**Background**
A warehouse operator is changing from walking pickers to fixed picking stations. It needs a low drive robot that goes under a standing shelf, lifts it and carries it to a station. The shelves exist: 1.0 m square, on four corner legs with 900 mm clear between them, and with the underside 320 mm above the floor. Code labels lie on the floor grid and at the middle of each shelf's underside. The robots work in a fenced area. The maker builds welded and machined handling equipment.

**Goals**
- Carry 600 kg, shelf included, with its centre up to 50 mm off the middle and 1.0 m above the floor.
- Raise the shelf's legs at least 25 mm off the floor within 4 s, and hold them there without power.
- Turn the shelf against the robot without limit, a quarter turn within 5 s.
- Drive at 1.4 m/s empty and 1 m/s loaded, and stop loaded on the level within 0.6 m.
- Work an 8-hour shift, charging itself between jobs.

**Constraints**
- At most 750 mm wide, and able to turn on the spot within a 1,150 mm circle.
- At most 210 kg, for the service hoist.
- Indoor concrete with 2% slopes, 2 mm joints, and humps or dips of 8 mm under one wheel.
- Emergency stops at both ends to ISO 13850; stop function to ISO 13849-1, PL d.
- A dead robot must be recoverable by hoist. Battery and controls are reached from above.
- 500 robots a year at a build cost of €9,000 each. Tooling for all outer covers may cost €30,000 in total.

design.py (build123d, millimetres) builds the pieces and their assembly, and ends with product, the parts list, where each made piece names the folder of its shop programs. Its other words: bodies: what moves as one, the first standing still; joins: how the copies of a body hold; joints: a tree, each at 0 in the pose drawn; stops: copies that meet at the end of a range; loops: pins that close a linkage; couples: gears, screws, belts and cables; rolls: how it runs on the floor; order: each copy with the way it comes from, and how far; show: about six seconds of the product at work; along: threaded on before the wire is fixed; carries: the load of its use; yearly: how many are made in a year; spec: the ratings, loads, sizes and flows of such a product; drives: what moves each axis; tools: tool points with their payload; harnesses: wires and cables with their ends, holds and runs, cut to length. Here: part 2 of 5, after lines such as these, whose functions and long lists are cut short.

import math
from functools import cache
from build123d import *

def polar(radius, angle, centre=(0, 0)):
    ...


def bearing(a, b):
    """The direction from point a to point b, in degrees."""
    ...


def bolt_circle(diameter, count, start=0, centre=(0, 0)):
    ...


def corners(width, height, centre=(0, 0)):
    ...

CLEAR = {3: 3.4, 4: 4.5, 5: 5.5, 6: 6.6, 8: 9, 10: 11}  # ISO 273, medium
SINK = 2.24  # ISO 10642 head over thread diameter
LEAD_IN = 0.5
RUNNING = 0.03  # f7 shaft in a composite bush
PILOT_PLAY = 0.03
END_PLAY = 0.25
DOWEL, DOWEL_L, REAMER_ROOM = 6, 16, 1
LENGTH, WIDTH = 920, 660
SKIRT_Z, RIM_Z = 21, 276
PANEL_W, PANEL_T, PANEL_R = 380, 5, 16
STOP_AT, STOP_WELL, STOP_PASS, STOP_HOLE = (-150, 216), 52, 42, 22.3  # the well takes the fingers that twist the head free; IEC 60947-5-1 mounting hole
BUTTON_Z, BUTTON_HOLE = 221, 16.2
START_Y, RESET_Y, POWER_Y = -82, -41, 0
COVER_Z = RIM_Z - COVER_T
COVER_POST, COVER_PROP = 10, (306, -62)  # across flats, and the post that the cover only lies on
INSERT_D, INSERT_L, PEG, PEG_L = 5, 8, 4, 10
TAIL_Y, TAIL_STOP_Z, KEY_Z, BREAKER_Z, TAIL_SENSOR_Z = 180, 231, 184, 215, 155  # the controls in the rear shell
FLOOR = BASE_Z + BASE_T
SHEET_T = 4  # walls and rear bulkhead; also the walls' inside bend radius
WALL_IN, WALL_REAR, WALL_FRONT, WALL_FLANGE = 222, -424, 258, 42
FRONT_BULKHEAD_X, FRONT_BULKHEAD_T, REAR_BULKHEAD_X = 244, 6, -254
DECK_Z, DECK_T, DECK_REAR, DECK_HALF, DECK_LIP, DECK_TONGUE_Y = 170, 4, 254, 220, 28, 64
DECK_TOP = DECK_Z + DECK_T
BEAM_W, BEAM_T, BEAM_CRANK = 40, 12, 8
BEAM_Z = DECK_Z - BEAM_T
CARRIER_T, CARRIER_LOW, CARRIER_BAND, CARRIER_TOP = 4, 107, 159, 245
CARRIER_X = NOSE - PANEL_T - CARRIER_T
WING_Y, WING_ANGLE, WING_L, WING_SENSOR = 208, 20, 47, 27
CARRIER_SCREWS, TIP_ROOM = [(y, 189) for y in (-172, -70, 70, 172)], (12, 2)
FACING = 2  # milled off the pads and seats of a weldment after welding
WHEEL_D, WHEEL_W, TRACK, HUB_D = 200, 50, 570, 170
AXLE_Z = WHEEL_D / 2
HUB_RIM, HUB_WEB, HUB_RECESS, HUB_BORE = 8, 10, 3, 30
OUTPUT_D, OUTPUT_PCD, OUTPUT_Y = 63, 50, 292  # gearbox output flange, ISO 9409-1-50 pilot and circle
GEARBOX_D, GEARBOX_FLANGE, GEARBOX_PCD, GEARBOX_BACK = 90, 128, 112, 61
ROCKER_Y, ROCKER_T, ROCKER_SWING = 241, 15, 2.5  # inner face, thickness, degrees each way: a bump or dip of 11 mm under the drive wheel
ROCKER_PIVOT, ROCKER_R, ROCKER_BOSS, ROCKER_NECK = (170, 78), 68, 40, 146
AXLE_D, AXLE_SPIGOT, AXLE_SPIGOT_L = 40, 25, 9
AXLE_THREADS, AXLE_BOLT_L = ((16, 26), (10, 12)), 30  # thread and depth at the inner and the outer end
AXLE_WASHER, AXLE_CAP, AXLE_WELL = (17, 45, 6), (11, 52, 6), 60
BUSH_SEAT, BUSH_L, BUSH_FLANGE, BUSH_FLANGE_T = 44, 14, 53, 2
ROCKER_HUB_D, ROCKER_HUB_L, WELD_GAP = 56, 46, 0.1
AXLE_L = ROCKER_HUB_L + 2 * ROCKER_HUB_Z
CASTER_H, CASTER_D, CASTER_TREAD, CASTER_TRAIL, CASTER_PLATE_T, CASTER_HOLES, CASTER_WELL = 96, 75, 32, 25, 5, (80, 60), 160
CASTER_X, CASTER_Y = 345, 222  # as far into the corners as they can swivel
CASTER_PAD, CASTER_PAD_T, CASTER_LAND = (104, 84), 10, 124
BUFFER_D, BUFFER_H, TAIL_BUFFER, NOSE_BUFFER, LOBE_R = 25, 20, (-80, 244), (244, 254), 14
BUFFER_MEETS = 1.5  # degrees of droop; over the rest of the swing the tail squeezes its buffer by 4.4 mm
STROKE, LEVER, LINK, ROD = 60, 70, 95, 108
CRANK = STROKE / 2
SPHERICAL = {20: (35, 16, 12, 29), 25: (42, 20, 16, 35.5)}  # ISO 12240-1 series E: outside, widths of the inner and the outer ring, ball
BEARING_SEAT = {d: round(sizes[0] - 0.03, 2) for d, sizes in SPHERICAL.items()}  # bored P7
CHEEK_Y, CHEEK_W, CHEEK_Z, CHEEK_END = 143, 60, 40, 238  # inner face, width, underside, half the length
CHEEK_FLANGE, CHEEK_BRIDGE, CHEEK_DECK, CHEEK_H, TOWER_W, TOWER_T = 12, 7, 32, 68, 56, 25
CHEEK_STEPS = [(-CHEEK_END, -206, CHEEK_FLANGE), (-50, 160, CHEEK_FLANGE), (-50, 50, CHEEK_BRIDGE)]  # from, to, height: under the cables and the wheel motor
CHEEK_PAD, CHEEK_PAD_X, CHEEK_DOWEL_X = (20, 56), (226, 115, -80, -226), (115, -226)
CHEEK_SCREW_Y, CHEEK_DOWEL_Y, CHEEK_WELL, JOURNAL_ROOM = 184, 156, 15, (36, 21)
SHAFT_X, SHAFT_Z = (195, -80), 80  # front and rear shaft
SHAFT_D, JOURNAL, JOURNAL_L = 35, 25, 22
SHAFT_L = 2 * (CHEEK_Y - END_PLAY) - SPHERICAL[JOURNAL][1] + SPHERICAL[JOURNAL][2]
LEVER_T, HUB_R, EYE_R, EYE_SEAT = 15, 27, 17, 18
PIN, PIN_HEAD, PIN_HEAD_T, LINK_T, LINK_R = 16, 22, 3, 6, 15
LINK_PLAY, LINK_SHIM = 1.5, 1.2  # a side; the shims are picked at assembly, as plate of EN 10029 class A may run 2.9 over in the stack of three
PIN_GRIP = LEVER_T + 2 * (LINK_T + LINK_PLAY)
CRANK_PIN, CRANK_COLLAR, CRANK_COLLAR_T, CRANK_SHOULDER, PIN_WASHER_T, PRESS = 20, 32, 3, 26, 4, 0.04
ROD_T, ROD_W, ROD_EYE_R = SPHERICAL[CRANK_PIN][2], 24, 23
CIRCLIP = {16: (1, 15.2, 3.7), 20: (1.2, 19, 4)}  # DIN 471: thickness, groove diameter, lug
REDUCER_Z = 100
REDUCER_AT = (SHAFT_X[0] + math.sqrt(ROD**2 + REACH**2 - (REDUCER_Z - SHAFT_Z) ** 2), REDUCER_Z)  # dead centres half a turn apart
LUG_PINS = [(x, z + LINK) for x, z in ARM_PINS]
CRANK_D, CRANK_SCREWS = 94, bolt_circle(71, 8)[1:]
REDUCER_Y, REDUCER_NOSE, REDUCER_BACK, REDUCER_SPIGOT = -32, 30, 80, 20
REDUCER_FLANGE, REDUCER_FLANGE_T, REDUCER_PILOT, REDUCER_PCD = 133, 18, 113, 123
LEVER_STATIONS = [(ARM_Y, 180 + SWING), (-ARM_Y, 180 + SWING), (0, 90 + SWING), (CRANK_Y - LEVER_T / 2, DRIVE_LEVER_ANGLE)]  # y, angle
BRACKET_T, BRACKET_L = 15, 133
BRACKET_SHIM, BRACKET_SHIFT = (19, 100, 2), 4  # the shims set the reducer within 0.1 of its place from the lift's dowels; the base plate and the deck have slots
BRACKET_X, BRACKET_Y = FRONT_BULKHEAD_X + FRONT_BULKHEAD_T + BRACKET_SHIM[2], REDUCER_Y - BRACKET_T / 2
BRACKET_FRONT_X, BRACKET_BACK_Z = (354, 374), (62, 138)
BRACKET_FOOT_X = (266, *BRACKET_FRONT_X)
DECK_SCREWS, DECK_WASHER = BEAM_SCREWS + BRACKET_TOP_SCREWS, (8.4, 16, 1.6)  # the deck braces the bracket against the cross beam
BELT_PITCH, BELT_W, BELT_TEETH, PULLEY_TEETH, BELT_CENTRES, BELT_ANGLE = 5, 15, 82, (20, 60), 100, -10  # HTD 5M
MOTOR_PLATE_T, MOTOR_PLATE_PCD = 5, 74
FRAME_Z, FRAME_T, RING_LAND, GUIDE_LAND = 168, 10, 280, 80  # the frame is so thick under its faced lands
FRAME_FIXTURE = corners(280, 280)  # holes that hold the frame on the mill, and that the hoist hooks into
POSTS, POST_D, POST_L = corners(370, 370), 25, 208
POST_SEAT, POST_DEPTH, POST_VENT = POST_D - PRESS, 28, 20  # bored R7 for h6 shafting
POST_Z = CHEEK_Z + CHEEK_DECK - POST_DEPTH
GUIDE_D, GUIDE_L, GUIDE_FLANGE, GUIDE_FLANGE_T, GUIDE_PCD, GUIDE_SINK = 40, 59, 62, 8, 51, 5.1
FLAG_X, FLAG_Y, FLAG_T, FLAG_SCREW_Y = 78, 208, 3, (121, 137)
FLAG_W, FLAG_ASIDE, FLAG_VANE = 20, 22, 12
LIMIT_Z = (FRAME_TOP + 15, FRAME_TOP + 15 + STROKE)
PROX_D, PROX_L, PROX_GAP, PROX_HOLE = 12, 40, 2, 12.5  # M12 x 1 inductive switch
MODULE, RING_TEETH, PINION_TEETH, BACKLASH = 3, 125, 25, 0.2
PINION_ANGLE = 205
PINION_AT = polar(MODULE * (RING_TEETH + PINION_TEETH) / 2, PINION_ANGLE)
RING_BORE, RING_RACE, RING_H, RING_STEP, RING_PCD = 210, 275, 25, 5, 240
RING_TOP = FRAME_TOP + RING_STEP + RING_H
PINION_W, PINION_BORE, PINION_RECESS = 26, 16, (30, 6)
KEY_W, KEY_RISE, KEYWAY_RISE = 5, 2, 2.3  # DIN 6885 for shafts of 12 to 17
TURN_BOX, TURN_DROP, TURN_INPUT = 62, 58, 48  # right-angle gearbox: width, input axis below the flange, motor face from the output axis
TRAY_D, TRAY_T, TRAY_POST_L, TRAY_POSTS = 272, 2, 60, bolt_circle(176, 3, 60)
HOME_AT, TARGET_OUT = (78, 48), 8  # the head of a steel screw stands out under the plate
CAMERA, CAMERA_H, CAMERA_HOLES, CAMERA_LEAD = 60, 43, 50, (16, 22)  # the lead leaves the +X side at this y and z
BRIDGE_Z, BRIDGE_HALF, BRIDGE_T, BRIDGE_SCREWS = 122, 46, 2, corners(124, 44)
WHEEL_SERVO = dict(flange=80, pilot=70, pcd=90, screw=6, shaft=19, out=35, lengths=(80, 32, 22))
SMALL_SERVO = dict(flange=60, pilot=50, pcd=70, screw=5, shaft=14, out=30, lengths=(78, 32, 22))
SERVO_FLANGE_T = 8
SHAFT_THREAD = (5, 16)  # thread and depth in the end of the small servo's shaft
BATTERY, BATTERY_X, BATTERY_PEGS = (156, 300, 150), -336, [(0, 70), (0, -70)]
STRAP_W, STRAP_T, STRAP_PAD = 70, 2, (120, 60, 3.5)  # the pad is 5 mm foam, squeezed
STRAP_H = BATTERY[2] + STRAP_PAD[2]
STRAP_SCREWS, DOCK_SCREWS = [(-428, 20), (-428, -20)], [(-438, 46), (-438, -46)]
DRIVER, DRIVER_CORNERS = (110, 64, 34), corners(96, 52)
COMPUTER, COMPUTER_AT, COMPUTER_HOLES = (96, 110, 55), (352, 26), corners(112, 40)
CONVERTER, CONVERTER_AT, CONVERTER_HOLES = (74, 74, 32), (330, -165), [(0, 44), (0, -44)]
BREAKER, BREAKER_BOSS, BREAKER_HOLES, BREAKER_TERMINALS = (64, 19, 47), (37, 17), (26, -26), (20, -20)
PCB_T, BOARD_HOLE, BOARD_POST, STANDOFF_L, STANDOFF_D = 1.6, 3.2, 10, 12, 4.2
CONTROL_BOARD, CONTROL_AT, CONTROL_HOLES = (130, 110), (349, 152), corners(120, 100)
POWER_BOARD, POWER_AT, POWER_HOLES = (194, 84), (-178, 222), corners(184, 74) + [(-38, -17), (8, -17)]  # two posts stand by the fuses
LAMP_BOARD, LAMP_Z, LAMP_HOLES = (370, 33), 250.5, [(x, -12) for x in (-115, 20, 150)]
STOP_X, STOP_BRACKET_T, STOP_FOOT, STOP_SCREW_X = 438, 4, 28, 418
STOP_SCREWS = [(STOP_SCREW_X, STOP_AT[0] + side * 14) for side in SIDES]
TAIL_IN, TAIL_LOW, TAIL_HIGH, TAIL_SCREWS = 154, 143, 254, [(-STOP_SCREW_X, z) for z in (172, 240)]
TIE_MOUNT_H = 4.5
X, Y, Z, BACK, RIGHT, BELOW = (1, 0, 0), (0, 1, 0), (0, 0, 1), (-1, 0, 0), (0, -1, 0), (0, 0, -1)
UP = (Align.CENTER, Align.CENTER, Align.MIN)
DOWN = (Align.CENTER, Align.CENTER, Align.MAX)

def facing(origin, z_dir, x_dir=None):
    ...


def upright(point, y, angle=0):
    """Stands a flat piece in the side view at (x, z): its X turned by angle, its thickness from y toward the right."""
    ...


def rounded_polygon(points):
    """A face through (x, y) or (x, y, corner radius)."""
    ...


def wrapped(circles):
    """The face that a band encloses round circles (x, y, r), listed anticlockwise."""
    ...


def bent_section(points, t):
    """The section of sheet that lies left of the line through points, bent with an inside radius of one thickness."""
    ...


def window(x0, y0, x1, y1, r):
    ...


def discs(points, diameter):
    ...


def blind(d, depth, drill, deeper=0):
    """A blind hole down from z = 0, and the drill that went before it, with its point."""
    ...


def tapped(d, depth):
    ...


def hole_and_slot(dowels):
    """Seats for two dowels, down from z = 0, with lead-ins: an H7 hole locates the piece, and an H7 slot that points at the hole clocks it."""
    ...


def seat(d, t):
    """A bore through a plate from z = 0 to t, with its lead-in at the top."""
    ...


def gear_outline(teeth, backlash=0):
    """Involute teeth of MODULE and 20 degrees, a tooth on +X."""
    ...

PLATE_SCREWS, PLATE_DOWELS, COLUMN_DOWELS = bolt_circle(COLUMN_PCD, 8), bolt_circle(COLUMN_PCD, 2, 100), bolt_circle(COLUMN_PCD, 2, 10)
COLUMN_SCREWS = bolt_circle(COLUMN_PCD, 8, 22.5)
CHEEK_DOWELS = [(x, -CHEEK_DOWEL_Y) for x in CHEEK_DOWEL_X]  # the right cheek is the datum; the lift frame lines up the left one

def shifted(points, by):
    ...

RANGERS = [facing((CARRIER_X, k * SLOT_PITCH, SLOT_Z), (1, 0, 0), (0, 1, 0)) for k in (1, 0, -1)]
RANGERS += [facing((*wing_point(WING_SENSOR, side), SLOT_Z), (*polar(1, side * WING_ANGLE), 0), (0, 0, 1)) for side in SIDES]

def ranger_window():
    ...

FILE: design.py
def make_panel_carrier():
    """X and Y are the robot's y and z, and its back lies on z = 0. The wings carry the corner range sensors."""
    tip = polar(WING_L, -WING_ANGLE, (WING_Y, 0))
    to_piece = Plane.YZ.offset(CARRIER_X).location.inverse()
    with BuildPart() as carrier:
        with BuildSketch(Plane.XZ.offset(-CARRIER_TOP)):
            add(bent_section([(-tip[0], tip[1]), (-WING_Y, 0), (WING_Y, 0), tip], CARRIER_T))
        extrude(amount=CARRIER_TOP - CARRIER_LOW)
        with BuildSketch():
            add(window(PANEL_W / 2 - 4, CARRIER_BAND, WIDTH, RIM_Z, 5))
            mirror(about=Plane.YZ)
            add(discs([STOP_AT], STOP_PASS))
            add(discs([(y, BUTTON_Z) for y in (START_Y, RESET_Y, POWER_Y)], BUTTON_HOLE))
            add(discs(shifted(LAMP_HOLES, (0, LAMP_Z)), STANDOFF_D))
            add(discs(CARRIER_SCREWS, 4))
        extrude(amount=WING_L, both=True, mode=Mode.SUBTRACT)
        for at in RANGERS:
            with BuildSketch(Plane(to_piece * at)):
                add(ranger_window())
            extrude(amount=2 * CARRIER_T, both=True, mode=Mode.SUBTRACT)
    return carrier.part


def make_stop_bracket():
    """It holds the stop button's collar behind the panel. The origin is on the deck, under the button's seat."""
    high = STOP_AT[1] - DECK_TOP
    with BuildPart() as bracket:
        with BuildSketch(Plane.XZ):
            add(bent_section([(-STOP_FOOT, 0), (0, 0), (0, high + 24)], STOP_BRACKET_T))
        extrude(amount=24, both=True)
        with Locations(*shifted(STOP_SCREWS, (-STOP_X, -STOP_AT[0]))):
            Hole(CLEAR[4] / 2)
        with Locations(facing((0, 0, high), (1, 0, 0))):
            Hole(STOP_HOLE / 2)
    return bracket.part


def tail_bracket(side, openings):
    """Screwed inside a wall's rear end, it carries the rear controls and a range sensor. It is drawn where it lies."""
    with BuildPart() as bracket:
        with BuildSketch(Plane.XY.offset(TAIL_LOW)):
            add(bent_section([(STOP_FOOT - STOP_X, side * WALL_IN), (-STOP_X, side * WALL_IN), (-STOP_X, side * TAIL_IN)][::side], STOP_BRACKET_T))
        extrude(amount=TAIL_HIGH - TAIL_LOW)
        with BuildSketch(Plane.YZ.offset(-STOP_X)):
            with Locations((side * TAIL_Y, 0)):
                add(openings)
            with Locations((side * TAIL_Y, TAIL_SENSOR_Z)):
                add(ranger_window())
        extrude(amount=STOP_BRACKET_T, mode=Mode.SUBTRACT)
        with Locations(*[facing((x, side * WALL_IN, z), (0, side, 0)) for x, z in TAIL_SCREWS]):
            Hole(4 / 2, STOP_BRACKET_T)
    return bracket.part


def make_left_tail_bracket():
    with BuildSketch() as openings:
        add(discs([(0, TAIL_STOP_Z)], STOP_HOLE))
        add(discs([(0, KEY_Z)], BUTTON_HOLE))
    return tail_bracket(1, openings.sketch)


def make_right_tail_bracket():
    with BuildSketch() as openings:
        with Locations((0, BREAKER_Z)):
            RectangleRounded(BREAKER_BOSS[1] + 1, BREAKER_BOSS[0] + 1, 1)
        add(discs([(0, BREAKER_Z + z) for z in BREAKER_HOLES], CLEAR[3]))
    return tail_bracket(-1, openings.sketch)


@cache
def make_cover_post():
    with BuildPart() as post:
        with BuildSketch():
            RegularPolygon(COVER_POST / 2, 6, major_radius=False)
        extrude(amount=COVER_Z - DECK_TOP)
        with Locations(Rot(180, 0, 0), Pos(0, 0, COVER_Z - DECK_TOP)):
            add(tapped(4, 10), mode=Mode.SUBTRACT)
    return post.part


def make_battery_strap():
    """The origin is on the shelf, at the battery's rear face."""
    reach = REAR_BULKHEAD_X + SHEET_T + 2 - (BATTERY_X - BATTERY[0] / 2)
    with BuildPart() as strap:
        with BuildSketch(Plane.XZ):
            add(bent_section([(-23, 0), (0, 0), (0, STRAP_H), (reach, STRAP_H)], STRAP_T))
        extrude(amount=STRAP_W / 2, both=True)
        with Locations(*shifted(STRAP_SCREWS, (BATTERY[0] / 2 - BATTERY_X, 0))):
            Hole(CLEAR[5] / 2)
    return strap.part


def make_strap_pad():
    with BuildPart() as pad:
        Box(*STRAP_PAD, align=UP)
    return pad.part


def make_camera_bridge():
    high, foot = BRIDGE_Z - FLOOR, BRIDGE_HALF + 26
    with BuildPart() as bridge:
        with BuildSketch(Plane.XZ):
            add(bent_section([(-foot, 0), (-BRIDGE_HALF, 0), (-BRIDGE_HALF, high), (BRIDGE_HALF, high), (BRIDGE_HALF, 0), (foot, 0)], BRIDGE_T))
        extrude(amount=CAMERA / 2 + 2, both=True)
        with Locations(*BRIDGE_SCREWS):
            Hole(CLEAR[4] / 2)
        with Locations(*corners(CAMERA_HOLES, CAMERA_HOLES)):
            Hole(CLEAR[3] / 2)
        with Locations(facing((BRIDGE_HALF, -CAMERA_LEAD[0], high - CAMERA_LEAD[1]), (1, 0, 0))):
            Hole(9, 2 * BRIDGE_T)
        with Locations((-BRIDGE_HALF, 0, high)):  # the rear tie lever swings in here
            Box(26, LEVER_T + 7, 92, mode=Mode.SUBTRACT)
    return bridge.part


# ======== Running gear


@cache
def make_rocker():
    """The bogie's beam, from the drive unit over the pivot to the caster pad; a buffer ends its swing each way.
    The origin is on the wheel's axis; X and Y are the robot's x and z."""
    (x, z), buffer_top = ROCKER_PIVOT, FLOOR + BUFFER_H

    def swung(point, angle):
        return polar(math.dist(point, ROCKER_PIVOT), bearing(ROCKER_PIVOT, point) + angle, ROCKER_PIVOT)

    lobe = swung((TAIL_BUFFER[0], buffer_top + LOBE_R), -BUFFER_MEETS)
    chin = [(*swung((NOSE_BUFFER[0] + way * 18, buffer_top), ROCKER_SWING), 10) for way in (-1, 1)]
    step, sole, screw = CASTER_X - CASTER_PAD[0] / 2, CASTER_H + CASTER_PAD_T, CASTER_HOLES[0] / 2 - 13
    # the neck arches over one screw of the caster, and ends short of the next
    neck = [(step - 8, CASTER_H + 1, 6), (step, CASTER_H + 1), (step, sole + 8, 6), (CASTER_X - screw, sole + 8, 6), (CASTER_X - screw, sole), (CASTER_X + screw, sole)]
    back = [(CASTER_X + screw, sole + 16, 8), (CASTER_X - screw, ROCKER_NECK, 40), (step - 20, ROCKER_NECK, 60), (x, z + ROCKER_BOSS, 150), (0, AXLE_Z + 30)]
    with BuildPart() as rocker:
        with BuildSketch(Plane((0, -AXLE_Z, 0))) as outline:
            add(wrapped([(*lobe, LOBE_R), (0, AXLE_Z, ROCKER_R)]))
            add(rounded_polygon([(0, AXLE_Z - 45), (x + 10, z - ROCKER_BOSS - 2, 60), *chin, *neck, *back]))
            fillet([v for v in outline.vertices() if 20 < v.X < ROCKER_R], 24)
            add(discs(bolt_circle(GEARBOX_PCD, 8, 22.5, (0, AXLE_Z)), CLEAR[8]), mode=Mode.SUBTRACT)
            add(discs([ROCKER_PIVOT], ROCKER_HUB_D + 2 * WELD_GAP), mode=Mode.SUBTRACT)
        extrude(amount=ROCKER_T)
        add(seat(GEARBOX_D, ROCKER_T), mode=Mode.SUBTRACT)
    return rocker.part


@cache
def make_rocker_hub():
    """Welded into the rocker, and then bored for both bushes in the set-up that bores the gearbox's seat."""
    with BuildPart() as hub:
        Cylinder(ROCKER_HUB_D / 2, ROCKER_HUB_L, align=UP)
        with Locations(Location(), facing((0, 0, ROCKER_HUB_L), BELOW, X)):
            add(seat(BUSH_SEAT, ROCKER_HUB_L), mode=Mode.SUBTRACT)
    return hub.part


@cache
def make_caster_pad():
    """The origin is on a front caster's swivel axis. It is welded under the rocker's neck, and then faced and tapped."""
    with BuildPart() as pad:
        with BuildSketch():
            RectangleRounded(*CASTER_PAD, 6)
            add(discs(corners(*CASTER_HOLES), 8), mode=Mode.SUBTRACT)
        extrude(amount=CASTER_PAD_T)
    return pad.part


def turned(profile):
    """A solid of revolution about Z through (radius, z), closed to the axis at both ends."""
    with BuildPart() as piece:
        with BuildSketch(Plane.XZ):
            add(rounded_polygon([(0, profile[0][1])] + profile + [(0, profile[-1][1])]))
        revolve(axis=Axis.Z)
    return piece.part


def grooved_end(d, at):
    """A pin's end as (radius, z) from the tip inward, with a DIN 471 groove that begins at z = at."""
    t, groove, _ = CIRCLIP[d]
    r, far = (d - RUNNING) / 2, at + t + 0.1
    return [(r - 0.7, far + 2.5), (r, far + 1.8), (r, far), (groove / 2, far), (groove / 2, at), (r, at)]


def rocker_axle_profile():
    """From the outer end: the journal, the shoulder that seats on the rocker pad at z = 0, and the spigot."""
    r, spigot = (AXLE_D - RUNNING) / 2, (AXLE_SPIGOT - PILOT_PLAY) / 2
    return [(r - 1, AXLE_L), (r, AXLE_L - 1), (r, 0), (spigot, 0), (spigot, LEAD_IN - AXLE_SPIGOT_L), (spigot - LEAD_IN, -AXLE_SPIGOT_L)]


@cache
def make_rocker_axle():
    """An M16 bolt draws its shoulder on the pad with 70 kN, so that it stays seated up to 490 N m; a full load on one side asks 200."""
    with BuildPart() as axle:
        add(turned(rocker_axle_profile()))
        for z, way, thread in zip((-AXLE_SPIGOT_L, AXLE_L), (BELOW, Z), AXLE_THREADS):
            with Locations(facing((0, 0, z), way)):
                add(tapped(*thread), mode=Mode.SUBTRACT)
    return axle.part


@cache
def make_axle_bolt():
    r = AXLE_THREADS[0][0] / 2
    with BuildPart() as bolt:
        with BuildSketch():
            RegularPolygon(12, 6, major_radius=False)
        extrude(amount=10)
        add(turned([(r, 0), (r, 0.6 - AXLE_BOLT_L), (r - 0.6, -AXLE_BOLT_L)]))
    return bolt.part


@cache
def make_axle_washer():
    return sleeve(*AXLE_WASHER)


@cache
def make_axle_cap():
    return sleeve(*AXLE_CAP)


HUB_IN = (TRACK - WHEEL_W) / 2 - OUTPUT_Y
HUB_OUT = HUB_IN + WHEEL_W


@cache
def make_wheel_hub():
    """Z points outward, and the gearbox's flange seats on z = 0."""
    rim, pilot = HUB_D / 2 - HUB_RIM, OUTPUT_D / 2
    with BuildPart() as hub:
        with BuildSketch(Plane.XZ):
            inner = [(HUB_BORE / 2, 0), (pilot, 0), (pilot, LEAD_IN - HUB_RECESS), (pilot + LEAD_IN, -HUB_RECESS), (rim, -HUB_RECESS, 3), (rim, HUB_IN)]
            outer = [(HUB_D / 2 - 1, HUB_IN), (HUB_D / 2, HUB_IN + 1), (HUB_D / 2, HUB_OUT - 1), (HUB_D / 2 - 1, HUB_OUT)]
            add(rounded_polygon(inner + outer + [(rim, HUB_OUT), (rim, HUB_WEB, 3), (HUB_BORE / 2, HUB_WEB)]))
        revolve(axis=Axis.Z)
        with PolarLocations(OUTPUT_PCD / 2, 8):
            Hole(CLEAR[6] / 2)
        with PolarLocations(OUTPUT_PCD / 2, 2, 22.5):  # M6 jacking holes
            Hole(3)
    return hub.part


@cache
def make_tyre():
    with BuildPart() as tyre:
        with BuildSketch(Plane.XZ):
            add(rounded_polygon([(HUB_D / 2, HUB_IN), (WHEEL_D / 2, HUB_IN, 4), (WHEEL_D / 2, HUB_OUT, 4), (HUB_D / 2, HUB_OUT)]))
        revolve(axis=Axis.Z)
    return tyre.part


@cache
def make_rubber_buffer():
    return turned([(BUFFER_D / 2, BUFFER_H, 2), (BUFFER_D / 2, 0), (3, 0), (3, -8)])


@cache
def make_caster_plate():
    """The caster's parts share an origin on the floor, under the swivel."""
    with BuildPart() as plate:
        with BuildSketch(Plane.XY.offset(CASTER_H)):
            RectangleRounded(CASTER_HOLES[0] + 20, CASTER_HOLES[1] + 20, 10)
            add(discs(corners(*CASTER_HOLES), CLEAR[8]), mode=Mode.SUBTRACT)
        extrude(amount=-CASTER_PLATE_T)
        with Locations((0, 0, CASTER_H)):
            Cylinder(36, 11, align=DOWN)  # upper race
    return plate.part


@cache
def make_caster_fork():
    top = CASTER_H - 11.1
    with BuildPart() as fork:
        with BuildSketch(Plane.XZ):
            add(rounded_polygon([(-32, top), (-CASTER_TRAIL - 18, 22, 14), (-CASTER_TRAIL + 12, 22, 14), (30, top)]))
            add(discs([(-CASTER_TRAIL, CASTER_D / 2)], 15.05), mode=Mode.SUBTRACT)
        extrude(amount=7, both=True)
        with Locations((0, 0, top)):
            Cylinder(36, 7, align=DOWN)  # lower race
    return fork.part


@cache
def make_caster_wheels():
    r, side = CASTER_D / 2, 8 + CASTER_TREAD
    half = [(10, side), (10, side - 4), (26, side - 4), (28, side), (r, side, 5), (r, 8, 5), (12, 8), (12, 7.2), (7.5, 7.2)]
    with BuildPart() as wheels:
        with Locations(upright((-CASTER_TRAIL, r), 0)):
            add(turned(half + [(p[0], -p[1], *p[2:]) for p in half[::-1]]))
    return wheels.part


# ======== Lift


def make_left_cheek():
    """One side of the lift: it holds two guide posts and a bearing of each shaft. Its inner face lies on y = 0 and its underside on z = 0."""
    wide = SPHERICAL[JOURNAL][2]
    screws = [(x, CHEEK_SCREW_Y - CHEEK_Y, CHEEK_DECK) for x in CHEEK_PAD_X]
    with BuildPart() as cheek:
        Box(2 * CHEEK_END, CHEEK_W, CHEEK_DECK, align=(Align.CENTER, Align.MIN, Align.MIN))
        with Locations(*[(x, TOWER_T / 2) for x in SHAFT_X]):
            Box(TOWER_W, TOWER_T, CHEEK_H, align=UP)
        with BuildSketch(Plane.XZ):
            for start, end, high in CHEEK_STEPS:
                add(window(start, high, end, CHEEK_DECK, 0))
        extrude(amount=-CHEEK_W, mode=Mode.SUBTRACT)
        with Locations(*[facing((x, 0, SHAFT_Z - CHEEK_Z), RIGHT) for x in SHAFT_X]):
            Hole(JOURNAL_ROOM[0] / 2, JOURNAL_ROOM[1])
            with Locations((0, 0, -wide)):
                add(seat(BEARING_SEAT[JOURNAL], wide), mode=Mode.SUBTRACT)
        with Locations(*[(x, y - CHEEK_Y, POST_Z - CHEEK_Z) for x, y in POSTS if y > 0]):
            add(seat(POST_SEAT, POST_DEPTH), mode=Mode.SUBTRACT)
            Hole(POST_VENT / 2)
        with Locations(*screws):
            CounterBoreHole(CLEAR[8] / 2, CHEEK_WELL / 2, CHEEK_DECK - CHEEK_FLANGE)
    return cheek.part


def make_right_cheek():
    dowels = shifted(CHEEK_DOWELS, (0, CHEEK_Y))
    with BuildPart() as cheek:
        mirror(make_left_cheek(), about=Plane.XZ)
        with Locations(dowels[0]):
            Hole(DOWEL / 2)
        mirror(hole_and_slot(dowels), about=Plane.XY, mode=Mode.SUBTRACT)  # for the datum pads' dowels
    return cheek.part


def shaft_profile():
    """Half of a lift shaft, as (radius, z) from the end inward."""
    r, end = (JOURNAL - RUNNING) / 2, SHAFT_L / 2 + JOURNAL_L
    body = (SHAFT_D - 0.1) / 2
    return [(r - 1, end), (r, end - 1), (r, SHAFT_L / 2), (body - LEAD_IN, SHAFT_L / 2), (body, SHAFT_L / 2 - LEAD_IN)]


@cache
def make_lift_shaft():
    """A dowel gives each lever its station and angle for welding. The rear shaft has no drive lever."""
    half = shaft_profile()
    with BuildPart() as shaft:
        add(turned(half + [(r, -z) for r, z in half[::-1]]))
        with Locations(*[facing((*polar(-SHAFT_D / 2, angle), -y), (*polar(-1, angle), 0), Z) for y, angle in LEVER_STATIONS]):
            add(blind(DOWEL, DOWEL_L / 2 + 2, DOWEL - 0.2), mode=Mode.SUBTRACT)
    return shaft.part


@cache
def make_lever():
    with BuildPart() as lever:
        with BuildSketch():
            add(wrapped([(0, 0, HUB_R), (LEVER, 0, EYE_R)]))
        extrude(amount=LEVER_T)
        add(seat(SHAFT_D, LEVER_T), mode=Mode.SUBTRACT)
        with Locations((LEVER, 0)):
            add(seat(EYE_SEAT, LEVER_T), mode=Mode.SUBTRACT)
        with Locations(facing((-HUB_R, 0, LEVER_T / 2), BACK, Z)):
            Hole(DOWEL / 2, HUB_R)
    return lever.part


def bar_link(centres, radius, bore, t):
    with BuildPart() as link:
        with BuildSketch(), Locations((centres / 2, 0)):
            SlotCenterToCenter(centres, 2 * radius)
        extrude(amount=t)
        with Locations((0, 0), (centres, 0)):
            add(seat(bore, t), mode=Mode.SUBTRACT)
    return link.part


@cache
def make_lift_link():
    return bar_link(LINK, LINK_R, PIN, LINK_T)


@cache
def make_tie_rod():
    return bar_link(SHAFT_X[0] - SHAFT_X[1], LINK_R, PIN, LINK_T)


def make_connecting_rod():
    """Its spherical bearings let the reducer stand out of line with the shaft."""
    with BuildPart() as rod:
        with BuildSketch() as outline:
            add(discs([(0, 0), (ROD, 0)], 2 * ROD_EYE_R))
            add(window(0, -ROD_W / 2, ROD, ROD_W / 2, 0))
            fillet([v for v in outline.vertices() if abs(v.Y) > 1], 20)
        extrude(amount=ROD_T)
        with Locations((0, 0), (ROD, 0)):
            add(seat(BEARING_SEAT[CRANK_PIN], ROD_T), mode=Mode.SUBTRACT)
    return rod.part


def link_pin_profile():
    """Its seat under the head is pressed into one link, so that it turns in the bush only."""
    press_seat = [((PIN - RUNNING) / 2, LINK_T), ((PIN + PRESS) / 2, LINK_T - LEAD_IN), ((PIN + PRESS) / 2, 0)]
    return grooved_end(PIN, PIN_GRIP) + press_seat + [(PIN_HEAD / 2, 0), (PIN_HEAD / 2, -PIN_HEAD_T)]


@cache
def make_link_pin():
    return turned(link_pin_profile())


@cache
def make_link_shim():
    return sleeve(PIN + 0.1, PIN_HEAD, LINK_SHIM)


ROD_GRIP = CRANK_COLLAR_T + SPHERICAL[CRANK_PIN][1] + 2 * END_PLAY


def crank_pin_profile():
    stub = (EYE_SEAT + PRESS) / 2
    collar = [((CRANK_PIN - RUNNING) / 2, CRANK_COLLAR_T), (CRANK_COLLAR / 2, CRANK_COLLAR_T), (CRANK_COLLAR / 2, 0)]
    return grooved_end(CRANK_PIN, ROD_GRIP) + collar + [(stub, 0), (stub, 1.2 - LEVER_T), (stub - 0.7, 0.5 - LEVER_T)]


def make_crank_pin():
    """An M10 screw draws its collar against the drive lever, so that the collar bears the overhung load."""
    profile = crank_pin_profile()
    with BuildPart() as pin:
        add(turned(profile))
        with Locations(facing((0, 0, profile[-1][1]), BELOW)):
            add(tapped(10, 14), mode=Mode.SUBTRACT)
    return pin.part


def make_crank_pin_washer():
    return sleeve(10.5, 28, PIN_WASHER_T)


def crank_journal_profile():
    return grooved_end(CRANK_PIN, ROD_GRIP) + [((CRANK_PIN - RUNNING) / 2, CRANK_COLLAR_T), (CRANK_SHOULDER / 2, CRANK_COLLAR_T), (CRANK_SHOULDER / 2, 0)]


def make_crank():
    """Disc and pin are one piece."""
    with BuildPart() as crank:
        add(sleeve(REDUCER_SPIGOT, CRANK_D, LEVER_T))
        Cone(REDUCER_SPIGOT / 2 + LEAD_IN, REDUCER_SPIGOT / 2, LEAD_IN, align=UP, mode=Mode.SUBTRACT)
        with Locations((CRANK, 0, LEVER_T)):
            add(turned(crank_journal_profile()))
        with Locations(*[(x, y, LEVER_T) for x, y in CRANK_SCREWS]):
            CounterSinkHole(CLEAR[8] / 2, 8 * SINK / 2, counter_sink_angle=90)
    return crank.part


REDUCER_SCREWS = bolt_circle(REDUCER_PCD, 16)


def make_reducer_bracket(stock=0):
    """The origin is on the reducer's axis; X and Y are the robot's x and z. The blank has stock on foot, top and back, which are milled square."""
    back, foot, top = BRACKET_X - REDUCER_AT[0], FLOOR - REDUCER_Z, DECK_Z - REDUCER_Z
    step, under = FRONT_BULKHEAD_X + BEAM_W + 2 - REDUCER_AT[0], BEAM_Z - 2 - REDUCER_Z
    ramp = 10 * (1 + stock / (top - under))
    with BuildPart() as bracket:
        with BuildSketch():
            add(rounded_polygon([(back - stock, foot + 8 + stock), (back + 8 + stock, foot - stock), (back + BRACKET_L, foot - stock),
                                 (back + BRACKET_L, top + stock), (step + ramp, top + stock), (step, under, 12), (back - stock, under)]))
        extrude(amount=BRACKET_T)
        add(seat(REDUCER_PILOT, BRACKET_T), mode=Mode.SUBTRACT)
        with Locations(*REDUCER_SCREWS):
            Hole(5 / 2)
        feet = [facing((x - REDUCER_AT[0], foot, BRACKET_T / 2), (0, -1, 0)) for x in BRACKET_FOOT_X]
        tops = [facing((x - REDUCER_AT[0], top, BRACKET_T / 2), (0, 1, 0)) for x in BRACKET_FRONT_X]
        with Locations(*feet, *tops, *[facing((back, z - REDUCER_Z, BRACKET_T / 2), (-1, 0, 0)) for z in BRACKET_BACK_Z]):
            add(tapped(8, 14), mode=Mode.SUBTRACT)
    return bracket.part


def make_bracket_shim():
    """A pack of leaves from 0.1 to 1 thick, drawn and cut as one of the nominal thickness."""
    with BuildPart() as shim:
        with BuildSketch():
            RectangleRounded(*BRACKET_SHIM[:2], 3)
            add(discs([(0, z - REDUCER_Z) for z in BRACKET_BACK_Z], CLEAR[8]), mode=Mode.SUBTRACT)
        extrude(amount=BRACKET_SHIM[2])
    return shim.part


MOTOR_PLATE_SCREWS = bolt_circle(MOTOR_PLATE_PCD, 4, 45)
SMALL_SERVO_SCREWS = bolt_circle(SMALL_SERVO["pcd"], 4, 45)


def make_motor_plate():
    """The origin is on the reducer's axis, and X points to the motor, which slides in slots to tighten the belt."""
    with BuildPart() as plate:
        with BuildSketch():
            add(wrapped([(0, 0, 44), (BELT_CENTRES - 8, 0, 36)]))
            with Locations(Pos(BELT_CENTRES, 0) * Rot(0, 0, -BELT_ANGLE)):
                RectangleRounded(66, 70, 6)
            with Locations(*bolt_circle(SMALL_SERVO["pcd"], 4, 45 - BELT_ANGLE, (BELT_CENTRES, 0))):
                SlotCenterToCenter(3, CLEAR[5], mode=Mode.SUBTRACT)
            with Locations((BELT_CENTRES, 0)):
                SlotCenterToCenter(3, SMALL_SERVO["pilot"] + 0.4, mode=Mode.SUBTRACT)
            Circle(20.2, mode=Mode.SUBTRACT)
            add(discs(MOTOR_PLATE_SCREWS, CLEAR[5]), mode=Mode.SUBTRACT)
        extrude(amount=MOTOR_PLATE_T)
    return plate.part

RING_SCREWS, RING_DOWELS = bolt_circle(RING_PCD, 8, 22.5), bolt_circle(RING_PCD, 2, 90)
GUIDE_SCREWS = [p for post in POSTS for p in bolt_circle(GUIDE_PCD, 4, 45, post)]
FLAG_SCREWS = [(FLAG_X - FLAG_ASIDE, y) for y in FLAG_SCREW_Y]


def make_lift_frame():
    """The lands of the slewing ring and the ball bushes are faced in one set-up, after the lugs are welded on."""
    thick = FRAME_T + FACING
    with BuildPart() as frame:
        with BuildSketch() as outline:
            add(window(-176, -146, 166, 146, 0))
            for angle in (45, -45):
                SlotCenterToCenter(2 * math.hypot(*POSTS[0]), GUIDE_FLANGE + 4, rotation=angle)
            add(window(PINION_AT[0] - 38, PINION_AT[1] - 38, 0, PINION_AT[1] + 38, 0))
            fillet([v for v in outline.vertices() if abs(v.Y) < 150], 10)
            add(window(-62, -62, 98, 66, 24), mode=Mode.SUBTRACT)
            add(discs(RING_SCREWS, 8), mode=Mode.SUBTRACT)
            add(discs(RING_DOWELS, DOWEL), mode=Mode.SUBTRACT)
            add(discs(GUIDE_SCREWS + FLAG_SCREWS, 5), mode=Mode.SUBTRACT)
            add(discs(TRAY_POSTS, 6), mode=Mode.SUBTRACT)
            add(discs(FRAME_FIXTURE, CLEAR[8]), mode=Mode.SUBTRACT)
        extrude(amount=thick)
        with BuildSketch(Plane.XY.offset(FRAME_T)):
            Circle(RING_LAND / 2)
            add(discs(POSTS, GUIDE_LAND))
        extrude(amount=FACING, mode=Mode.SUBTRACT)
        with Locations(*POSTS):
            add(seat(GUIDE_D, FRAME_T), mode=Mode.SUBTRACT)
        with Locations(PINION_AT):
            add(seat(SMALL_SERVO["pilot"], thick), mode=Mode.SUBTRACT)
        with Locations(*[(x, y, thick) for x, y in shifted(SMALL_SERVO_SCREWS, PINION_AT)]):
            CounterSinkHole(CLEAR[6] / 2, 6 * SINK / 2, counter_sink_angle=90)
    return frame.part


@cache
def make_frame_lug():
    high = FRAME_Z - LUG_PINS[0][1]
    with BuildPart() as lug:
        with BuildSketch():
            add(rounded_polygon([(-EYE_R, -EYE_R, 14), (EYE_R, -EYE_R, 14), (22, high), (-22, high)]))
        extrude(amount=LEVER_T)
        add(seat(EYE_SEAT, LEVER_T), mode=Mode.SUBTRACT)
    return lug.part


@cache
def make_guide_post():
    r = (POST_D - 0.01) / 2  # h6
    return turned([(r - 1, POST_L), (r, POST_L - 1), (r, 1), (r - 1, 0)])


def make_limit_flag():
    """Its foot lies under the lift frame, on z = 0. The stem stands beside the switches, which see the vane at x = 0 only."""
    low, high = (LIMIT_Z[0] - FRAME_Z + way * FLAG_VANE / 2 for way in (-1, 1))
    with BuildPart() as flag:
        with BuildSketch(Plane.YZ.offset(-FLAG_ASIDE)):
            add(bent_section([(FLAG_SCREW_Y[0] - 9, -FLAG_T), (FLAG_Y, -FLAG_T), (FLAG_Y, high)], FLAG_T))
        extrude(amount=FLAG_W / 2, both=True)
        with BuildSketch(Plane.XZ.offset(-FLAG_Y)):
            add(window(-FLAG_ASIDE, low, FLAG_W / 2, high, 2))
        extrude(amount=FLAG_T)
        with Locations(*[(-FLAG_ASIDE, y) for y in FLAG_SCREW_Y]):
            Hole(CLEAR[5] / 2)
    return flag.part


# ======== Turntable


def keyed(d, rise, play=0):
    """A bore with its keyway, or a bought shaft with its DIN 6885 key, toward +X; shaft and key are one solid."""
    with BuildSketch() as section:
        Circle((d - play) / 2)
        Rectangle(d / 2 + rise, (KEY_W if d <= 17 else KEY_W + 1) - play, align=(Align.MIN, Align.CENTER))
    return section.sketch


def make_pinion():
    with BuildPart() as pinion:
        with BuildSketch():
            add(gear_outline(PINION_TEETH, BACKLASH))
            add(keyed(PINION_BORE, KEYWAY_RISE), mode=Mode.SUBTRACT)
        extrude(amount=PINION_W)
        with Locations((0, 0, PINION_W)):
            Hole(PINION_RECESS[0] / 2, PINION_RECESS[1])
        Cone(PINION_BORE / 2 + LEAD_IN, PINION_BORE / 2, LEAD_IN, align=UP, mode=Mode.SUBTRACT)
    return pinion.part


def race(play):
    """The slewing ring's ball track, drawn as a rib on the inner ring."""
    r, z = RING_RACE / 2 + play, (RING_H + RING_STEP) / 2
    return [(r, z - 4), (r + 4, z), (r, z + 4)]


def make_slewing_inner_ring():
    with BuildPart() as ring:
        with BuildSketch(Plane.XZ):
            add(rounded_polygon([(RING_BORE / 2, 0), (RING_RACE / 2, 0), *race(0), (RING_RACE / 2, RING_H), (RING_BORE / 2, RING_H)]))
        revolve(axis=Axis.Z)
        with Locations(*[(x, y, RING_H) for x, y in RING_SCREWS]):
            CounterBoreHole(CLEAR[8] / 2, 7.5, 9)
        mirror(hole_and_slot(RING_DOWELS), about=Plane.XY, mode=Mode.SUBTRACT)  # for the lift frame's dowels
    return ring.part


def make_slewing_gear_ring():
    top, bore = RING_STEP + RING_H, RING_RACE / 2 + 0.05
    with BuildPart() as ring:
        with BuildSketch(Plane.XY.offset(RING_STEP)):
            add(gear_outline(RING_TEETH), rotation=PINION_ANGLE)
            add(discs(COLUMN_SCREWS + COLUMN_DOWELS, 6), mode=Mode.SUBTRACT)
        extrude(amount=RING_H)
        add(turned([(bore, 0), *race(0.05), (bore, top)]), mode=Mode.SUBTRACT)
    return ring.part


def make_camera_tray():
    with BuildPart() as tray:
        with BuildSketch():
            Circle(TRAY_D / 2)
            Circle(25, mode=Mode.SUBTRACT)
            add(discs(corners(CAMERA_HOLES, CAMERA_HOLES), CLEAR[3]), mode=Mode.SUBTRACT)
            add(discs(TRAY_POSTS, CLEAR[6]), mode=Mode.SUBTRACT)
            add(discs([HOME_AT], PROX_HOLE), mode=Mode.SUBTRACT)
        extrude(amount=TRAY_T)
    return tray.part


# ======== Circuit boards


def bare_board(size, holes):
    with BuildPart() as board:
        with BuildSketch():
            Rectangle(*size)
            add(discs(holes, BOARD_HOLE), mode=Mode.SUBTRACT)
        extrude(amount=PCB_T)
    return board.part


def make_control_board():
    return bare_board(CONTROL_BOARD, CONTROL_HOLES)


def make_power_board():
    return bare_board(POWER_BOARD, POWER_HOLES)


def make_lamp_board():
    return bare_board(LAMP_BOARD, LAMP_HOLES)


# ======== Bought drives
# A servo's flange lies on z = 0 with the shaft along +Z. Its two leads leave hoods on the +Y side.


def servo_leads(size, way):
    """Where the power and the feedback lead leave their hoods: toward the shaft (way 1) or the tail (-1)."""
    stator = size["lengths"][0]
    return [(x, size["flange"] / 2 + 6, -stator + (18 if way > 0 else 0)) for x in (-10, 10)]


def servo_section(size):
    with BuildSketch() as section:
        RectangleRounded(size["flange"], size["flange"], 4)
        with PolarLocations(size["pcd"] / 2 + 10, 4, 45):  # room for the screws and their driver
            SlotCenterToCenter(20, 2 * size["screw"] + 2, mode=Mode.SUBTRACT)
    return section.sketch


def servo_stator(size):
    stator = size["lengths"][0]
    with BuildPart() as case:
        with BuildSketch():
            add(servo_section(size))
        extrude(amount=-stator)
        with BuildSketch():
            RectangleRounded(size["flange"], size["flange"], 4)
            add(discs(bolt_circle(size["pcd"], 4, 45), CLEAR[size["screw"]]), mode=Mode.SUBTRACT)
        extrude(amount=-SERVO_FLANGE_T)
        Cylinder((size["pilot"] - PILOT_PLAY) / 2, 3, align=UP)
        with Locations(*servo_leads(size, -1)):
            Box(16, 12, 18, align=UP)
        Hole(size["shaft"] / 2 + 0.02)
        with Locations((0, 0, -12)):
            Cylinder(size["flange"] / 4 + 0.5, stator - 24, align=DOWN, mode=Mode.SUBTRACT)
    return case.part


def servo_rotor(size):
    stator, brake, _ = size["lengths"]
    r, magnets = (size["shaft"] - 0.02) / 2, size["flange"] / 4
    with BuildPart() as rotor:
        add(turned([(r, 6), (r, -12.1), (magnets, -12.1), (magnets, 12.1 - stator), (r, 12.1 - stator), (r, -stator - brake - 8)]))
        with BuildSketch(Plane.XY.offset(6)):
            add(keyed(size["shaft"], KEY_RISE, 0.02))
        extrude(amount=size["out"] - 6)
    return rotor.part


def servo_tail(size, k):
    """The brake (k = 1) or the encoder (k = 2) behind the stator."""
    start = sum(size["lengths"][:k])
    with BuildPart() as tail:
        with BuildSketch(Plane.XY.offset(-start)):
            add(servo_section(size))
        extrude(amount=-size["lengths"][k])
        Cylinder(size["shaft"] / 2 + 0.3, sum(size["lengths"][:2]) + 10, align=DOWN, mode=Mode.SUBTRACT)
    return tail.part


@cache
def make_wheel_motor_stator():
    return servo_stator(WHEEL_SERVO)


@cache
def make_wheel_motor_rotor():
    return servo_rotor(WHEEL_SERVO)


@cache
def make_wheel_motor_brake():
    return servo_tail(WHEEL_SERVO, 1)


@cache
def make_wheel_motor_encoder():
    return servo_tail(WHEEL_SERVO, 2)


@cache
def make_small_motor_stator():
    return servo_stator(SMALL_SERVO)


@cache
def make_small_motor_rotor():
    with BuildPart() as rotor:
        add(servo_rotor(SMALL_SERVO))
        with Locations((0, 0, SMALL_SERVO["out"])):
            Hole(SHAFT_THREAD[0] / 2, SHAFT_THREAD[1])
    return rotor.part


@cache
def make_small_motor_brake():
    return servo_tail(SMALL_SERVO, 1)


@cache
def make_small_motor_encoder():
    return servo_tail(SMALL_SERVO, 2)


def motor_adapter(size):
    """What a gearbox leaves free for its motor, whose flange lies on z = 0: pilot, screw threads and room for the input."""
    with BuildPart() as room:
        add(turned([(size["pilot"] / 2, 0), (size["pilot"] / 2, 4), (12, 4), (12, 6.9), (16.03, 6.9), (16.03, size["out"] + 4.1)]))
        with PolarLocations(size["pcd"] / 2, 4, 45):
            Cylinder(size["screw"] / 2, 14, align=UP)
    return room.part


def gearbox_input(size, sun):
    """The keyed input hub on the motor's shaft, and the first sun wheel's shaft up to z = sun."""
    with BuildPart() as hub:
        add(turned([(16, 7), (16, size["out"] + 4), (6, size["out"] + 4), (6, sun)]))
        with BuildSketch():
            add(keyed(size["shaft"], KEYWAY_RISE))
        extrude(amount=size["out"], mode=Mode.SUBTRACT)
    return hub.part


def planet_carrier(start, end, radius, play=0):
    """A gearbox's output inside its housing: the carrier between its bearings, and the neck in the lip seal."""
    return [(radius + play, start - play), (radius + play, end - 6 + play), (radius - 4 + play, end - 6 + play), (radius - 4 + play, end)]


GEARBOX_NOSE = OUTPUT_Y - ROCKER_Y


@cache
def make_wheel_gearbox_housing():
    """Its flange seats on z = 0, and Z points to the wheel."""
    r, nose = (GEARBOX_D - PILOT_PLAY) / 2, GEARBOX_NOSE - 8
    with BuildPart() as housing:
        add(turned([(r - 1, nose), (r, nose - 1), (r, 0), (GEARBOX_FLANGE / 2, 0), (GEARBOX_FLANGE / 2, -9), (r, -9), (r, 24 - GEARBOX_BACK)]))
        with BuildSketch(Plane.XY.offset(-GEARBOX_BACK)):
            RectangleRounded(WHEEL_SERVO["flange"], WHEEL_SERVO["flange"], 4)
        extrude(amount=24)
        with PolarLocations(GEARBOX_PCD / 2, 8, 22.5):
            Hole(4, 10)
        with Locations((0, 0, -GEARBOX_BACK)):
            add(motor_adapter(WHEEL_SERVO), mode=Mode.SUBTRACT)
        Hole(6.5)
        add(turned(planet_carrier(-10, nose, OUTPUT_D / 2 + 4, 0.03)), mode=Mode.SUBTRACT)
    return housing.part


@cache
def make_wheel_gearbox_input():
    return gearbox_input(WHEEL_SERVO, GEARBOX_BACK - 10.5)


@cache
def make_wheel_gearbox_output():
    r = (OUTPUT_D - PILOT_PLAY) / 2
    with BuildPart() as output:
        add(turned(planet_carrier(-10, GEARBOX_NOSE - 8, r + 4) + [(r, GEARBOX_NOSE - 1), (r - 1, GEARBOX_NOSE)]))
        with Locations((0, 0, GEARBOX_NOSE)), PolarLocations(OUTPUT_PCD / 2, 8):
            Hole(3, 13)
    return output.part


def make_lift_reducer_housing():
    """Its flange seats on z = 0, and Z points to the crank."""
    r, nose, flange = (REDUCER_PILOT - PILOT_PLAY) / 2, REDUCER_NOSE - 6, REDUCER_FLANGE / 2
    case = [(r - 1, nose), (r, nose - 1), (r, 0), (flange, 0), (flange, -REDUCER_FLANGE_T), (r, -REDUCER_FLANGE_T), (r, -40)]
    with BuildPart() as housing:
        add(turned(case + [(44, -40), (44, -REDUCER_BACK), (20, -REDUCER_BACK), (20, -REDUCER_BACK - 4)]))
        with Locations(*REDUCER_SCREWS):
            Hole(CLEAR[5] / 2)
        with Locations(*[(x, y, -REDUCER_BACK) for x, y in bolt_circle(MOTOR_PLATE_PCD, 4, 45 + BELT_ANGLE)]):
            Hole(2.5, 12)
        Hole(7.52)
        with Locations((0, 0, -60)):
            Cylinder(16.03, 20.2, mode=Mode.SUBTRACT)
        add(turned(planet_carrier(-32, nose, CRANK_D / 2 + 4, 0.03)), mode=Mode.SUBTRACT)
    return housing.part


def make_lift_reducer_input():
    with BuildPart() as shaft:
        add(turned([(7.49, -32.5), (7.49, -50), (16, -50), (16, -70), (7.49, -70), (7.49, -REDUCER_BACK - 6)]))
        with BuildSketch(Plane.XY.offset(-REDUCER_BACK - 6)):
            add(keyed(15, KEY_RISE, 0.02))
        extrude(amount=6 - SMALL_SERVO["out"])
    return shaft.part


def make_lift_reducer_output():
    r = (REDUCER_SPIGOT - PILOT_PLAY) / 2
    with BuildPart() as output:
        add(turned(planet_carrier(-32, REDUCER_NOSE - 6, CRANK_D / 2 + 4) + [(CRANK_D / 2, REDUCER_NOSE), (r, REDUCER_NOSE), (r, REDUCER_NOSE + 7), (r - 1, REDUCER_NOSE + 8)]))
        with Locations(*[(x, y, REDUCER_NOSE) for x, y in CRANK_SCREWS]):
            Hole(4, 18)
    return output.part


TURN_MOTOR_SEAT = facing((0, TURN_INPUT, -TURN_DROP), (0, -1, 0), (1, 0, 0))  # in the right-angle gearbox's frame
PINION_Z = RING_TOP - PINION_W - FRAME_Z
PINION_SEAT = PINION_Z + PINION_W - PINION_RECESS[1]


def make_turn_gearbox_housing():
    """Its flange seats on z = 0, the output points up, and the motor lies along +Y."""
    with BuildPart() as housing:
        with BuildSketch():
            RectangleRounded(TURN_BOX, TURN_BOX, 4)
        extrude(amount=-TURN_DROP - TURN_BOX / 2)
        with BuildSketch(Plane(TURN_MOTOR_SEAT)):
            RectangleRounded(SMALL_SERVO["flange"], SMALL_SERVO["flange"], 4)
        extrude(amount=TURN_INPUT)
        r = (SMALL_SERVO["pilot"] - PILOT_PLAY) / 2
        add(turned([(r - 1, 8), (r, 7), (r, 0)]))
        with Locations(*SMALL_SERVO_SCREWS):
            Hole(3, 16)
        with Locations(TURN_MOTOR_SEAT):
            add(motor_adapter(SMALL_SERVO), mode=Mode.SUBTRACT)
            Cylinder(6.5, TURN_INPUT, align=UP, mode=Mode.SUBTRACT)
        add(turned([(6.5, -TURN_DROP - 7), (6.5, -36.03)] + planet_carrier(-36, 8, 15, 0.03)), mode=Mode.SUBTRACT)
    return housing.part


def make_turn_gearbox_input():
    return gearbox_input(SMALL_SERVO, TURN_INPUT - 6.5)


def make_turn_gearbox_output():
    with BuildPart() as output:
        add(turned([(6, -TURN_DROP - 6), (6, -36)] + planet_carrier(-36, 8, 15) + [(11, PINION_Z)]))
        with BuildSketch(Plane.XY.offset(PINION_Z)):
            add(keyed(PINION_BORE, KEY_RISE, 0.02))
        extrude(amount=PINION_SEAT - PINION_Z - 0.5)
        with Locations((0, 0, PINION_SEAT)):
            Hole(3, 17)
    return output.part


PULLEY_HUB, PULLEY_L, PULLEY_GAP = 8, 28, 9  # hub length, whole length, and from the motor's face to the hub
BELT_Y = REDUCER_Y + REDUCER_BACK + PULLEY_GAP + (PULLEY_HUB + PULLEY_L) / 2
BELT_LAND, BELT_BACK = 0.57, 1.2  # inside and outside the pitch line


def pitch_radius(teeth):
    return teeth * BELT_PITCH / (2 * math.pi)


def pulley(teeth, bore, hub):
    r = pitch_radius(teeth) - BELT_LAND
    with BuildPart() as wheel:
        add(turned([(hub / 2, 0), (hub / 2, PULLEY_HUB), (r + 2.3, PULLEY_HUB), (r + 2.3, PULLEY_HUB + 1.5), (r - 3, PULLEY_HUB + 1.5), (r - 3, PULLEY_L - 1.5), (r + 2.3, PULLEY_L - 1.5), (r + 2.3, PULLEY_L)]))
        with BuildSketch(Plane.XY.offset(PULLEY_HUB + 1.5)):
            Circle(r)
            with PolarLocations(r, teeth):
                SlotOverall(4.3, 3.1, mode=Mode.SUBTRACT)
        extrude(amount=PULLEY_L - PULLEY_HUB - 3)
        with BuildSketch():
            add(keyed(bore, KEYWAY_RISE))
        extrude(amount=PULLEY_L, mode=Mode.SUBTRACT)
        with Locations(facing((0, 0, PULLEY_HUB / 2), (1, 0, 0))):  # M4 set screw over the key
            Cylinder(2, hub, align=UP, mode=Mode.SUBTRACT)
    return wheel.part


def make_motor_pulley():
    return pulley(PULLEY_TEETH[0], SMALL_SERVO["shaft"], 30)


def make_reducer_pulley():
    return pulley(PULLEY_TEETH[1], 15, 40)


def make_lift_belt():
    """The large pulley is at the origin, the small one along X; its teeth are left out."""
    small, large = (pitch_radius(teeth) for teeth in PULLEY_TEETH)
    with BuildPart() as belt:
        with BuildSketch():
            add(wrapped([(0, 0, large + BELT_BACK), (BELT_CENTRES, 0, small + BELT_BACK)]))
            add(wrapped([(0, 0, large - BELT_LAND), (BELT_CENTRES, 0, small - BELT_LAND)]), mode=Mode.SUBTRACT)
        extrude(amount=BELT_W / 2, both=True)
    return belt.part


# ======== Bushes and fasteners


def sleeve(bore, outer, length, align=UP):
    with BuildPart() as bush:
        Cylinder(outer / 2, length, align=align)
        Hole(bore / 2)
    return bush.part


@cache
def make_pivot_bush():
    with BuildPart() as bush:
        add(turned([(BUSH_FLANGE / 2, BUSH_FLANGE_T), (BUSH_FLANGE / 2, 0), (BUSH_SEAT / 2, 0), (BUSH_SEAT / 2, 0.6 - BUSH_L), (BUSH_SEAT / 2 - 0.2, -BUSH_L)]))
        Hole(AXLE_D / 2)
    return bush.part


@cache
def make_eye_bush():
    return sleeve(PIN, EYE_SEAT, LEVER_T)


@cache
def make_bearing_ball(d):
    """The inner ring of a spherical plain bearing, about its middle."""
    _, wide, _, ball = SPHERICAL[d]
    with BuildPart() as ring:
        Sphere(ball / 2)
        Cylinder(ball, wide, mode=Mode.INTERSECT)
        Hole(d / 2)
    return ring.part


@cache
def make_bearing_race(d):
    outside, _, wide, ball = SPHERICAL[d]
    with BuildPart() as ring:
        Cylinder(outside / 2, wide)
        Sphere((ball + RUNNING) / 2, mode=Mode.SUBTRACT)
    return ring.part


@cache
def make_ball_bush():
    """The flange seats on z = 0 and lies above it."""
    low = GUIDE_FLANGE_T - GUIDE_L
    r = (GUIDE_D - 0.02) / 2
    with BuildPart() as bush:
        add(turned([(GUIDE_FLANGE / 2, GUIDE_FLANGE_T), (GUIDE_FLANGE / 2, 0), (r, 0), (r, low + 0.8), (r - 0.8, low)]))
        Hole(POST_D / 2 + 0.02)
        with Locations((0, 0, GUIDE_FLANGE_T)), PolarLocations(GUIDE_PCD / 2, 4, 45):
            CounterBoreHole(CLEAR[5] / 2, 4.5, GUIDE_SINK, GUIDE_FLANGE_T)
    return bush.part


@cache
def make_circlip(d):
    t, groove, lug = CIRCLIP[d]
    with BuildPart() as ring:
        with BuildSketch():
            add(discs([(0, 0.4)], groove + 4))
            with Locations((0, -(groove + lug) / 2)):
                RectangleRounded(10, lug + 1, 1)
                with GridLocations(6.6, 0, 2, 1):
                    Circle(0.85, mode=Mode.SUBTRACT)
                Rectangle(3.2, 3 * lug, mode=Mode.SUBTRACT)
            Circle(groove / 2, mode=Mode.SUBTRACT)
        extrude(amount=t)
    return ring.part


HEADS = {  # diameter, height, hexagon key
    "ISO4762": {3: (5.5, 3, 2.5), 4: (7, 4, 3), 5: (8.5, 5, 4), 6: (10, 6, 5), 8: (13, 8, 6)},
    "ISO7380": {3: (5.7, 1.65, 2), 4: (7.6, 2.2, 2.5), 5: (9.5, 2.75, 3), 6: (10.5, 3.3, 4), 8: (14, 4.4, 5), 10: (17.5, 5.5, 6)},
    "ISO10642": {d: (SINK * d, 0, key) for d, key in ((4, 2.5), (6, 4), (8, 5))},
}


@cache
def make_screw(standard, d, length):
    head, high, key = HEADS[standard][d]
    tip = [(d / 2, 0.1 * d - length), (0.4 * d, -length)]
    outline = {
        "ISO4762": [(head / 2 - 0.1 * d, high), (head / 2, 0.9 * high), (head / 2, 0), (d / 2, 0)],
        "ISO7380": [(0.25 * head, high), (head / 2, 0.45 * high, 0.1 * head), (head / 2, 0), (d / 2, 0)],
        "ISO10642": [(head / 2, 0), (d / 2, (d - head) / 2)],
    }
    with BuildPart() as screw:
        add(turned(outline[standard] + tip))
        with BuildSketch(Plane.XY.offset(high)):
            RegularPolygon(key / 2, 6, major_radius=False)
        extrude(amount=-0.45 * d, mode=Mode.SUBTRACT)
    return screw.part


@cache
def make_set_screw(d, length):
    with BuildPart() as screw:
        add(turned([(d / 2, 0), (d / 2, 0.5 - length), (d / 2 - 0.5, -length)]))
        with BuildSketch():
            RegularPolygon(d / 4, 6, major_radius=False)
        extrude(amount=-0.39 * d, mode=Mode.SUBTRACT)
    return screw.part


@cache
def make_nut(d, flats, high):
    with BuildPart() as nut:
        with BuildSketch():
            RegularPolygon(flats / 2, 6, major_radius=False)
            Circle(d / 2, mode=Mode.SUBTRACT)
        extrude(amount=high)
    return nut.part


@cache
def make_standoff(d, flats, length, stud):
    with BuildPart() as standoff:
        with BuildSketch():
            RegularPolygon(flats / 2, 6, major_radius=False)
        extrude(amount=length)
        Cylinder(d / 2, stud, align=DOWN)
        with Locations((0, 0, length)):
            Hole(d / 2, 2 * d + 1)
    return standoff.part


@cache
def make_dowel(d=DOWEL, length=DOWEL_L):
    r, tip = d / 2, d / 10
    return turned([(r - tip, length), (r, length - tip), (r, tip), (r - tip, 0)])


@cache
def make_insert():
    return sleeve(4, INSERT_D, INSERT_L, DOWN)


@cache
def make_clinch_standoff():
    return sleeve(3, STANDOFF_D, STANDOFF_L)


def make_deck_washer():
    return sleeve(*DECK_WASHER)


def make_pinion_washer():
    return sleeve(CLEAR[6], 22, 2)


@cache
def make_grommet(hole, t):
    """For sheet from z = 0 to t."""
    r, lip = hole / 2, 0.6 * hole
    with BuildPart() as grommet:
        with BuildSketch(Plane.XZ):
            add(rounded_polygon([(r - 2.5, -2, 1.5), (lip, -2, 1), (lip, 0), (r, 0), (r, t), (lip, t), (lip, t + 2, 1), (r - 2.5, t + 2, 1.5)]))
        revolve(axis=Axis.Z)
    return grommet.part


@cache
def make_tie_mount():
    """The bundle lies on it along X, and the tie passes under its bridge."""
    with BuildPart() as mount:
        Box(19, 19, 1.5, align=UP)
        Box(9, 9, TIE_MOUNT_H, align=UP)
        with Locations((0, 0, 1.5)):
            Box(5, 9, 1.8, align=UP, mode=Mode.SUBTRACT)
    return mount.part


# ======== Bought electrics but for the buttons
# Sockets in each unit's own frame: plug, middle of the mouth, the way out, the row of pins.

PLUGS = {  # width, height and depth; contacts along and across, their pitch and diameter
    "XT60": (15.5, 8.2, 8, 2, 1, 7.2, 4.3), "SB50": (35.5, 16, 15, 2, 1, 16, 6), "MR60": (19, 8, 8, 3, 1, 5.8, 3.5),
    "Micro-Fit 2x3": (9.9, 6.9, 6, 3, 2, 3, 0.8), "RJ45": (11.7, 8, 13, 8, 1, 1.02, 0.5), "JST PH 3": (7.8, 4.5, 4.5, 3, 1, 2, 0.5),
    **{f"JST VH {pins}": (3.96 * pins, 8.5, 7, pins, 1, 3.96, 1.1) for pins in (2, 3)},
    **{f"JST XH {pins}": (2.5 * pins + 2.3, 5.7, 5, pins, 1, 2.5, 0.6) for pins in (2, 4, 6, 10, 12)},
}
DRIVER_PORTS = {
    "motor": ("MR60", (DRIVER[0] / 2, -12, 12), X, Y),
    "feedback": ("Micro-Fit 2x3", (DRIVER[0] / 2, 12, 12), X, Y),
    "supply": ("XT60", (-30, 8, DRIVER[2]), Z, X),
    "bus in": ("JST XH 6", (25, 14, DRIVER[2]), Z, X),
    "bus out": ("JST XH 6", (0, -16, DRIVER[2]), Z, X),
    "release": ("JST XH 2", (28, -16, DRIVER[2]), Z, X),
}
BATTERY_PORTS = {
    "load": ("SB50", (15, -BATTERY[1] / 2, 124), RIGHT, X),
    "charge": ("XT60", (-55, -BATTERY[1] / 2, 35), RIGHT, Z),
    "bus": ("JST XH 4", (36, BATTERY[1] / 2, 125), Y, X),
}
COMPUTER_PORTS = {
    "shelf camera": ("RJ45", (-COMPUTER[0] / 2, DECK_TONGUE_Y - COMPUTER_AT[1], 9.5), BACK, Y),
    "floor camera": ("RJ45", (-COMPUTER[0] / 2, -44, 9.5), BACK, Y),
    "control": ("JST XH 6", (5, 40, COMPUTER[2]), Z, X),
}
CONVERTER_PORTS = {
    "in": ("JST VH 3", (-15, -22, CONVERTER[2]), Z, X),
    "out": ("JST VH 2", (-20, 22, CONVERTER[2]), Z, X),
    "on": ("JST XH 2", (15, CONVERTER[1] / 2, 20), Y, X),
}
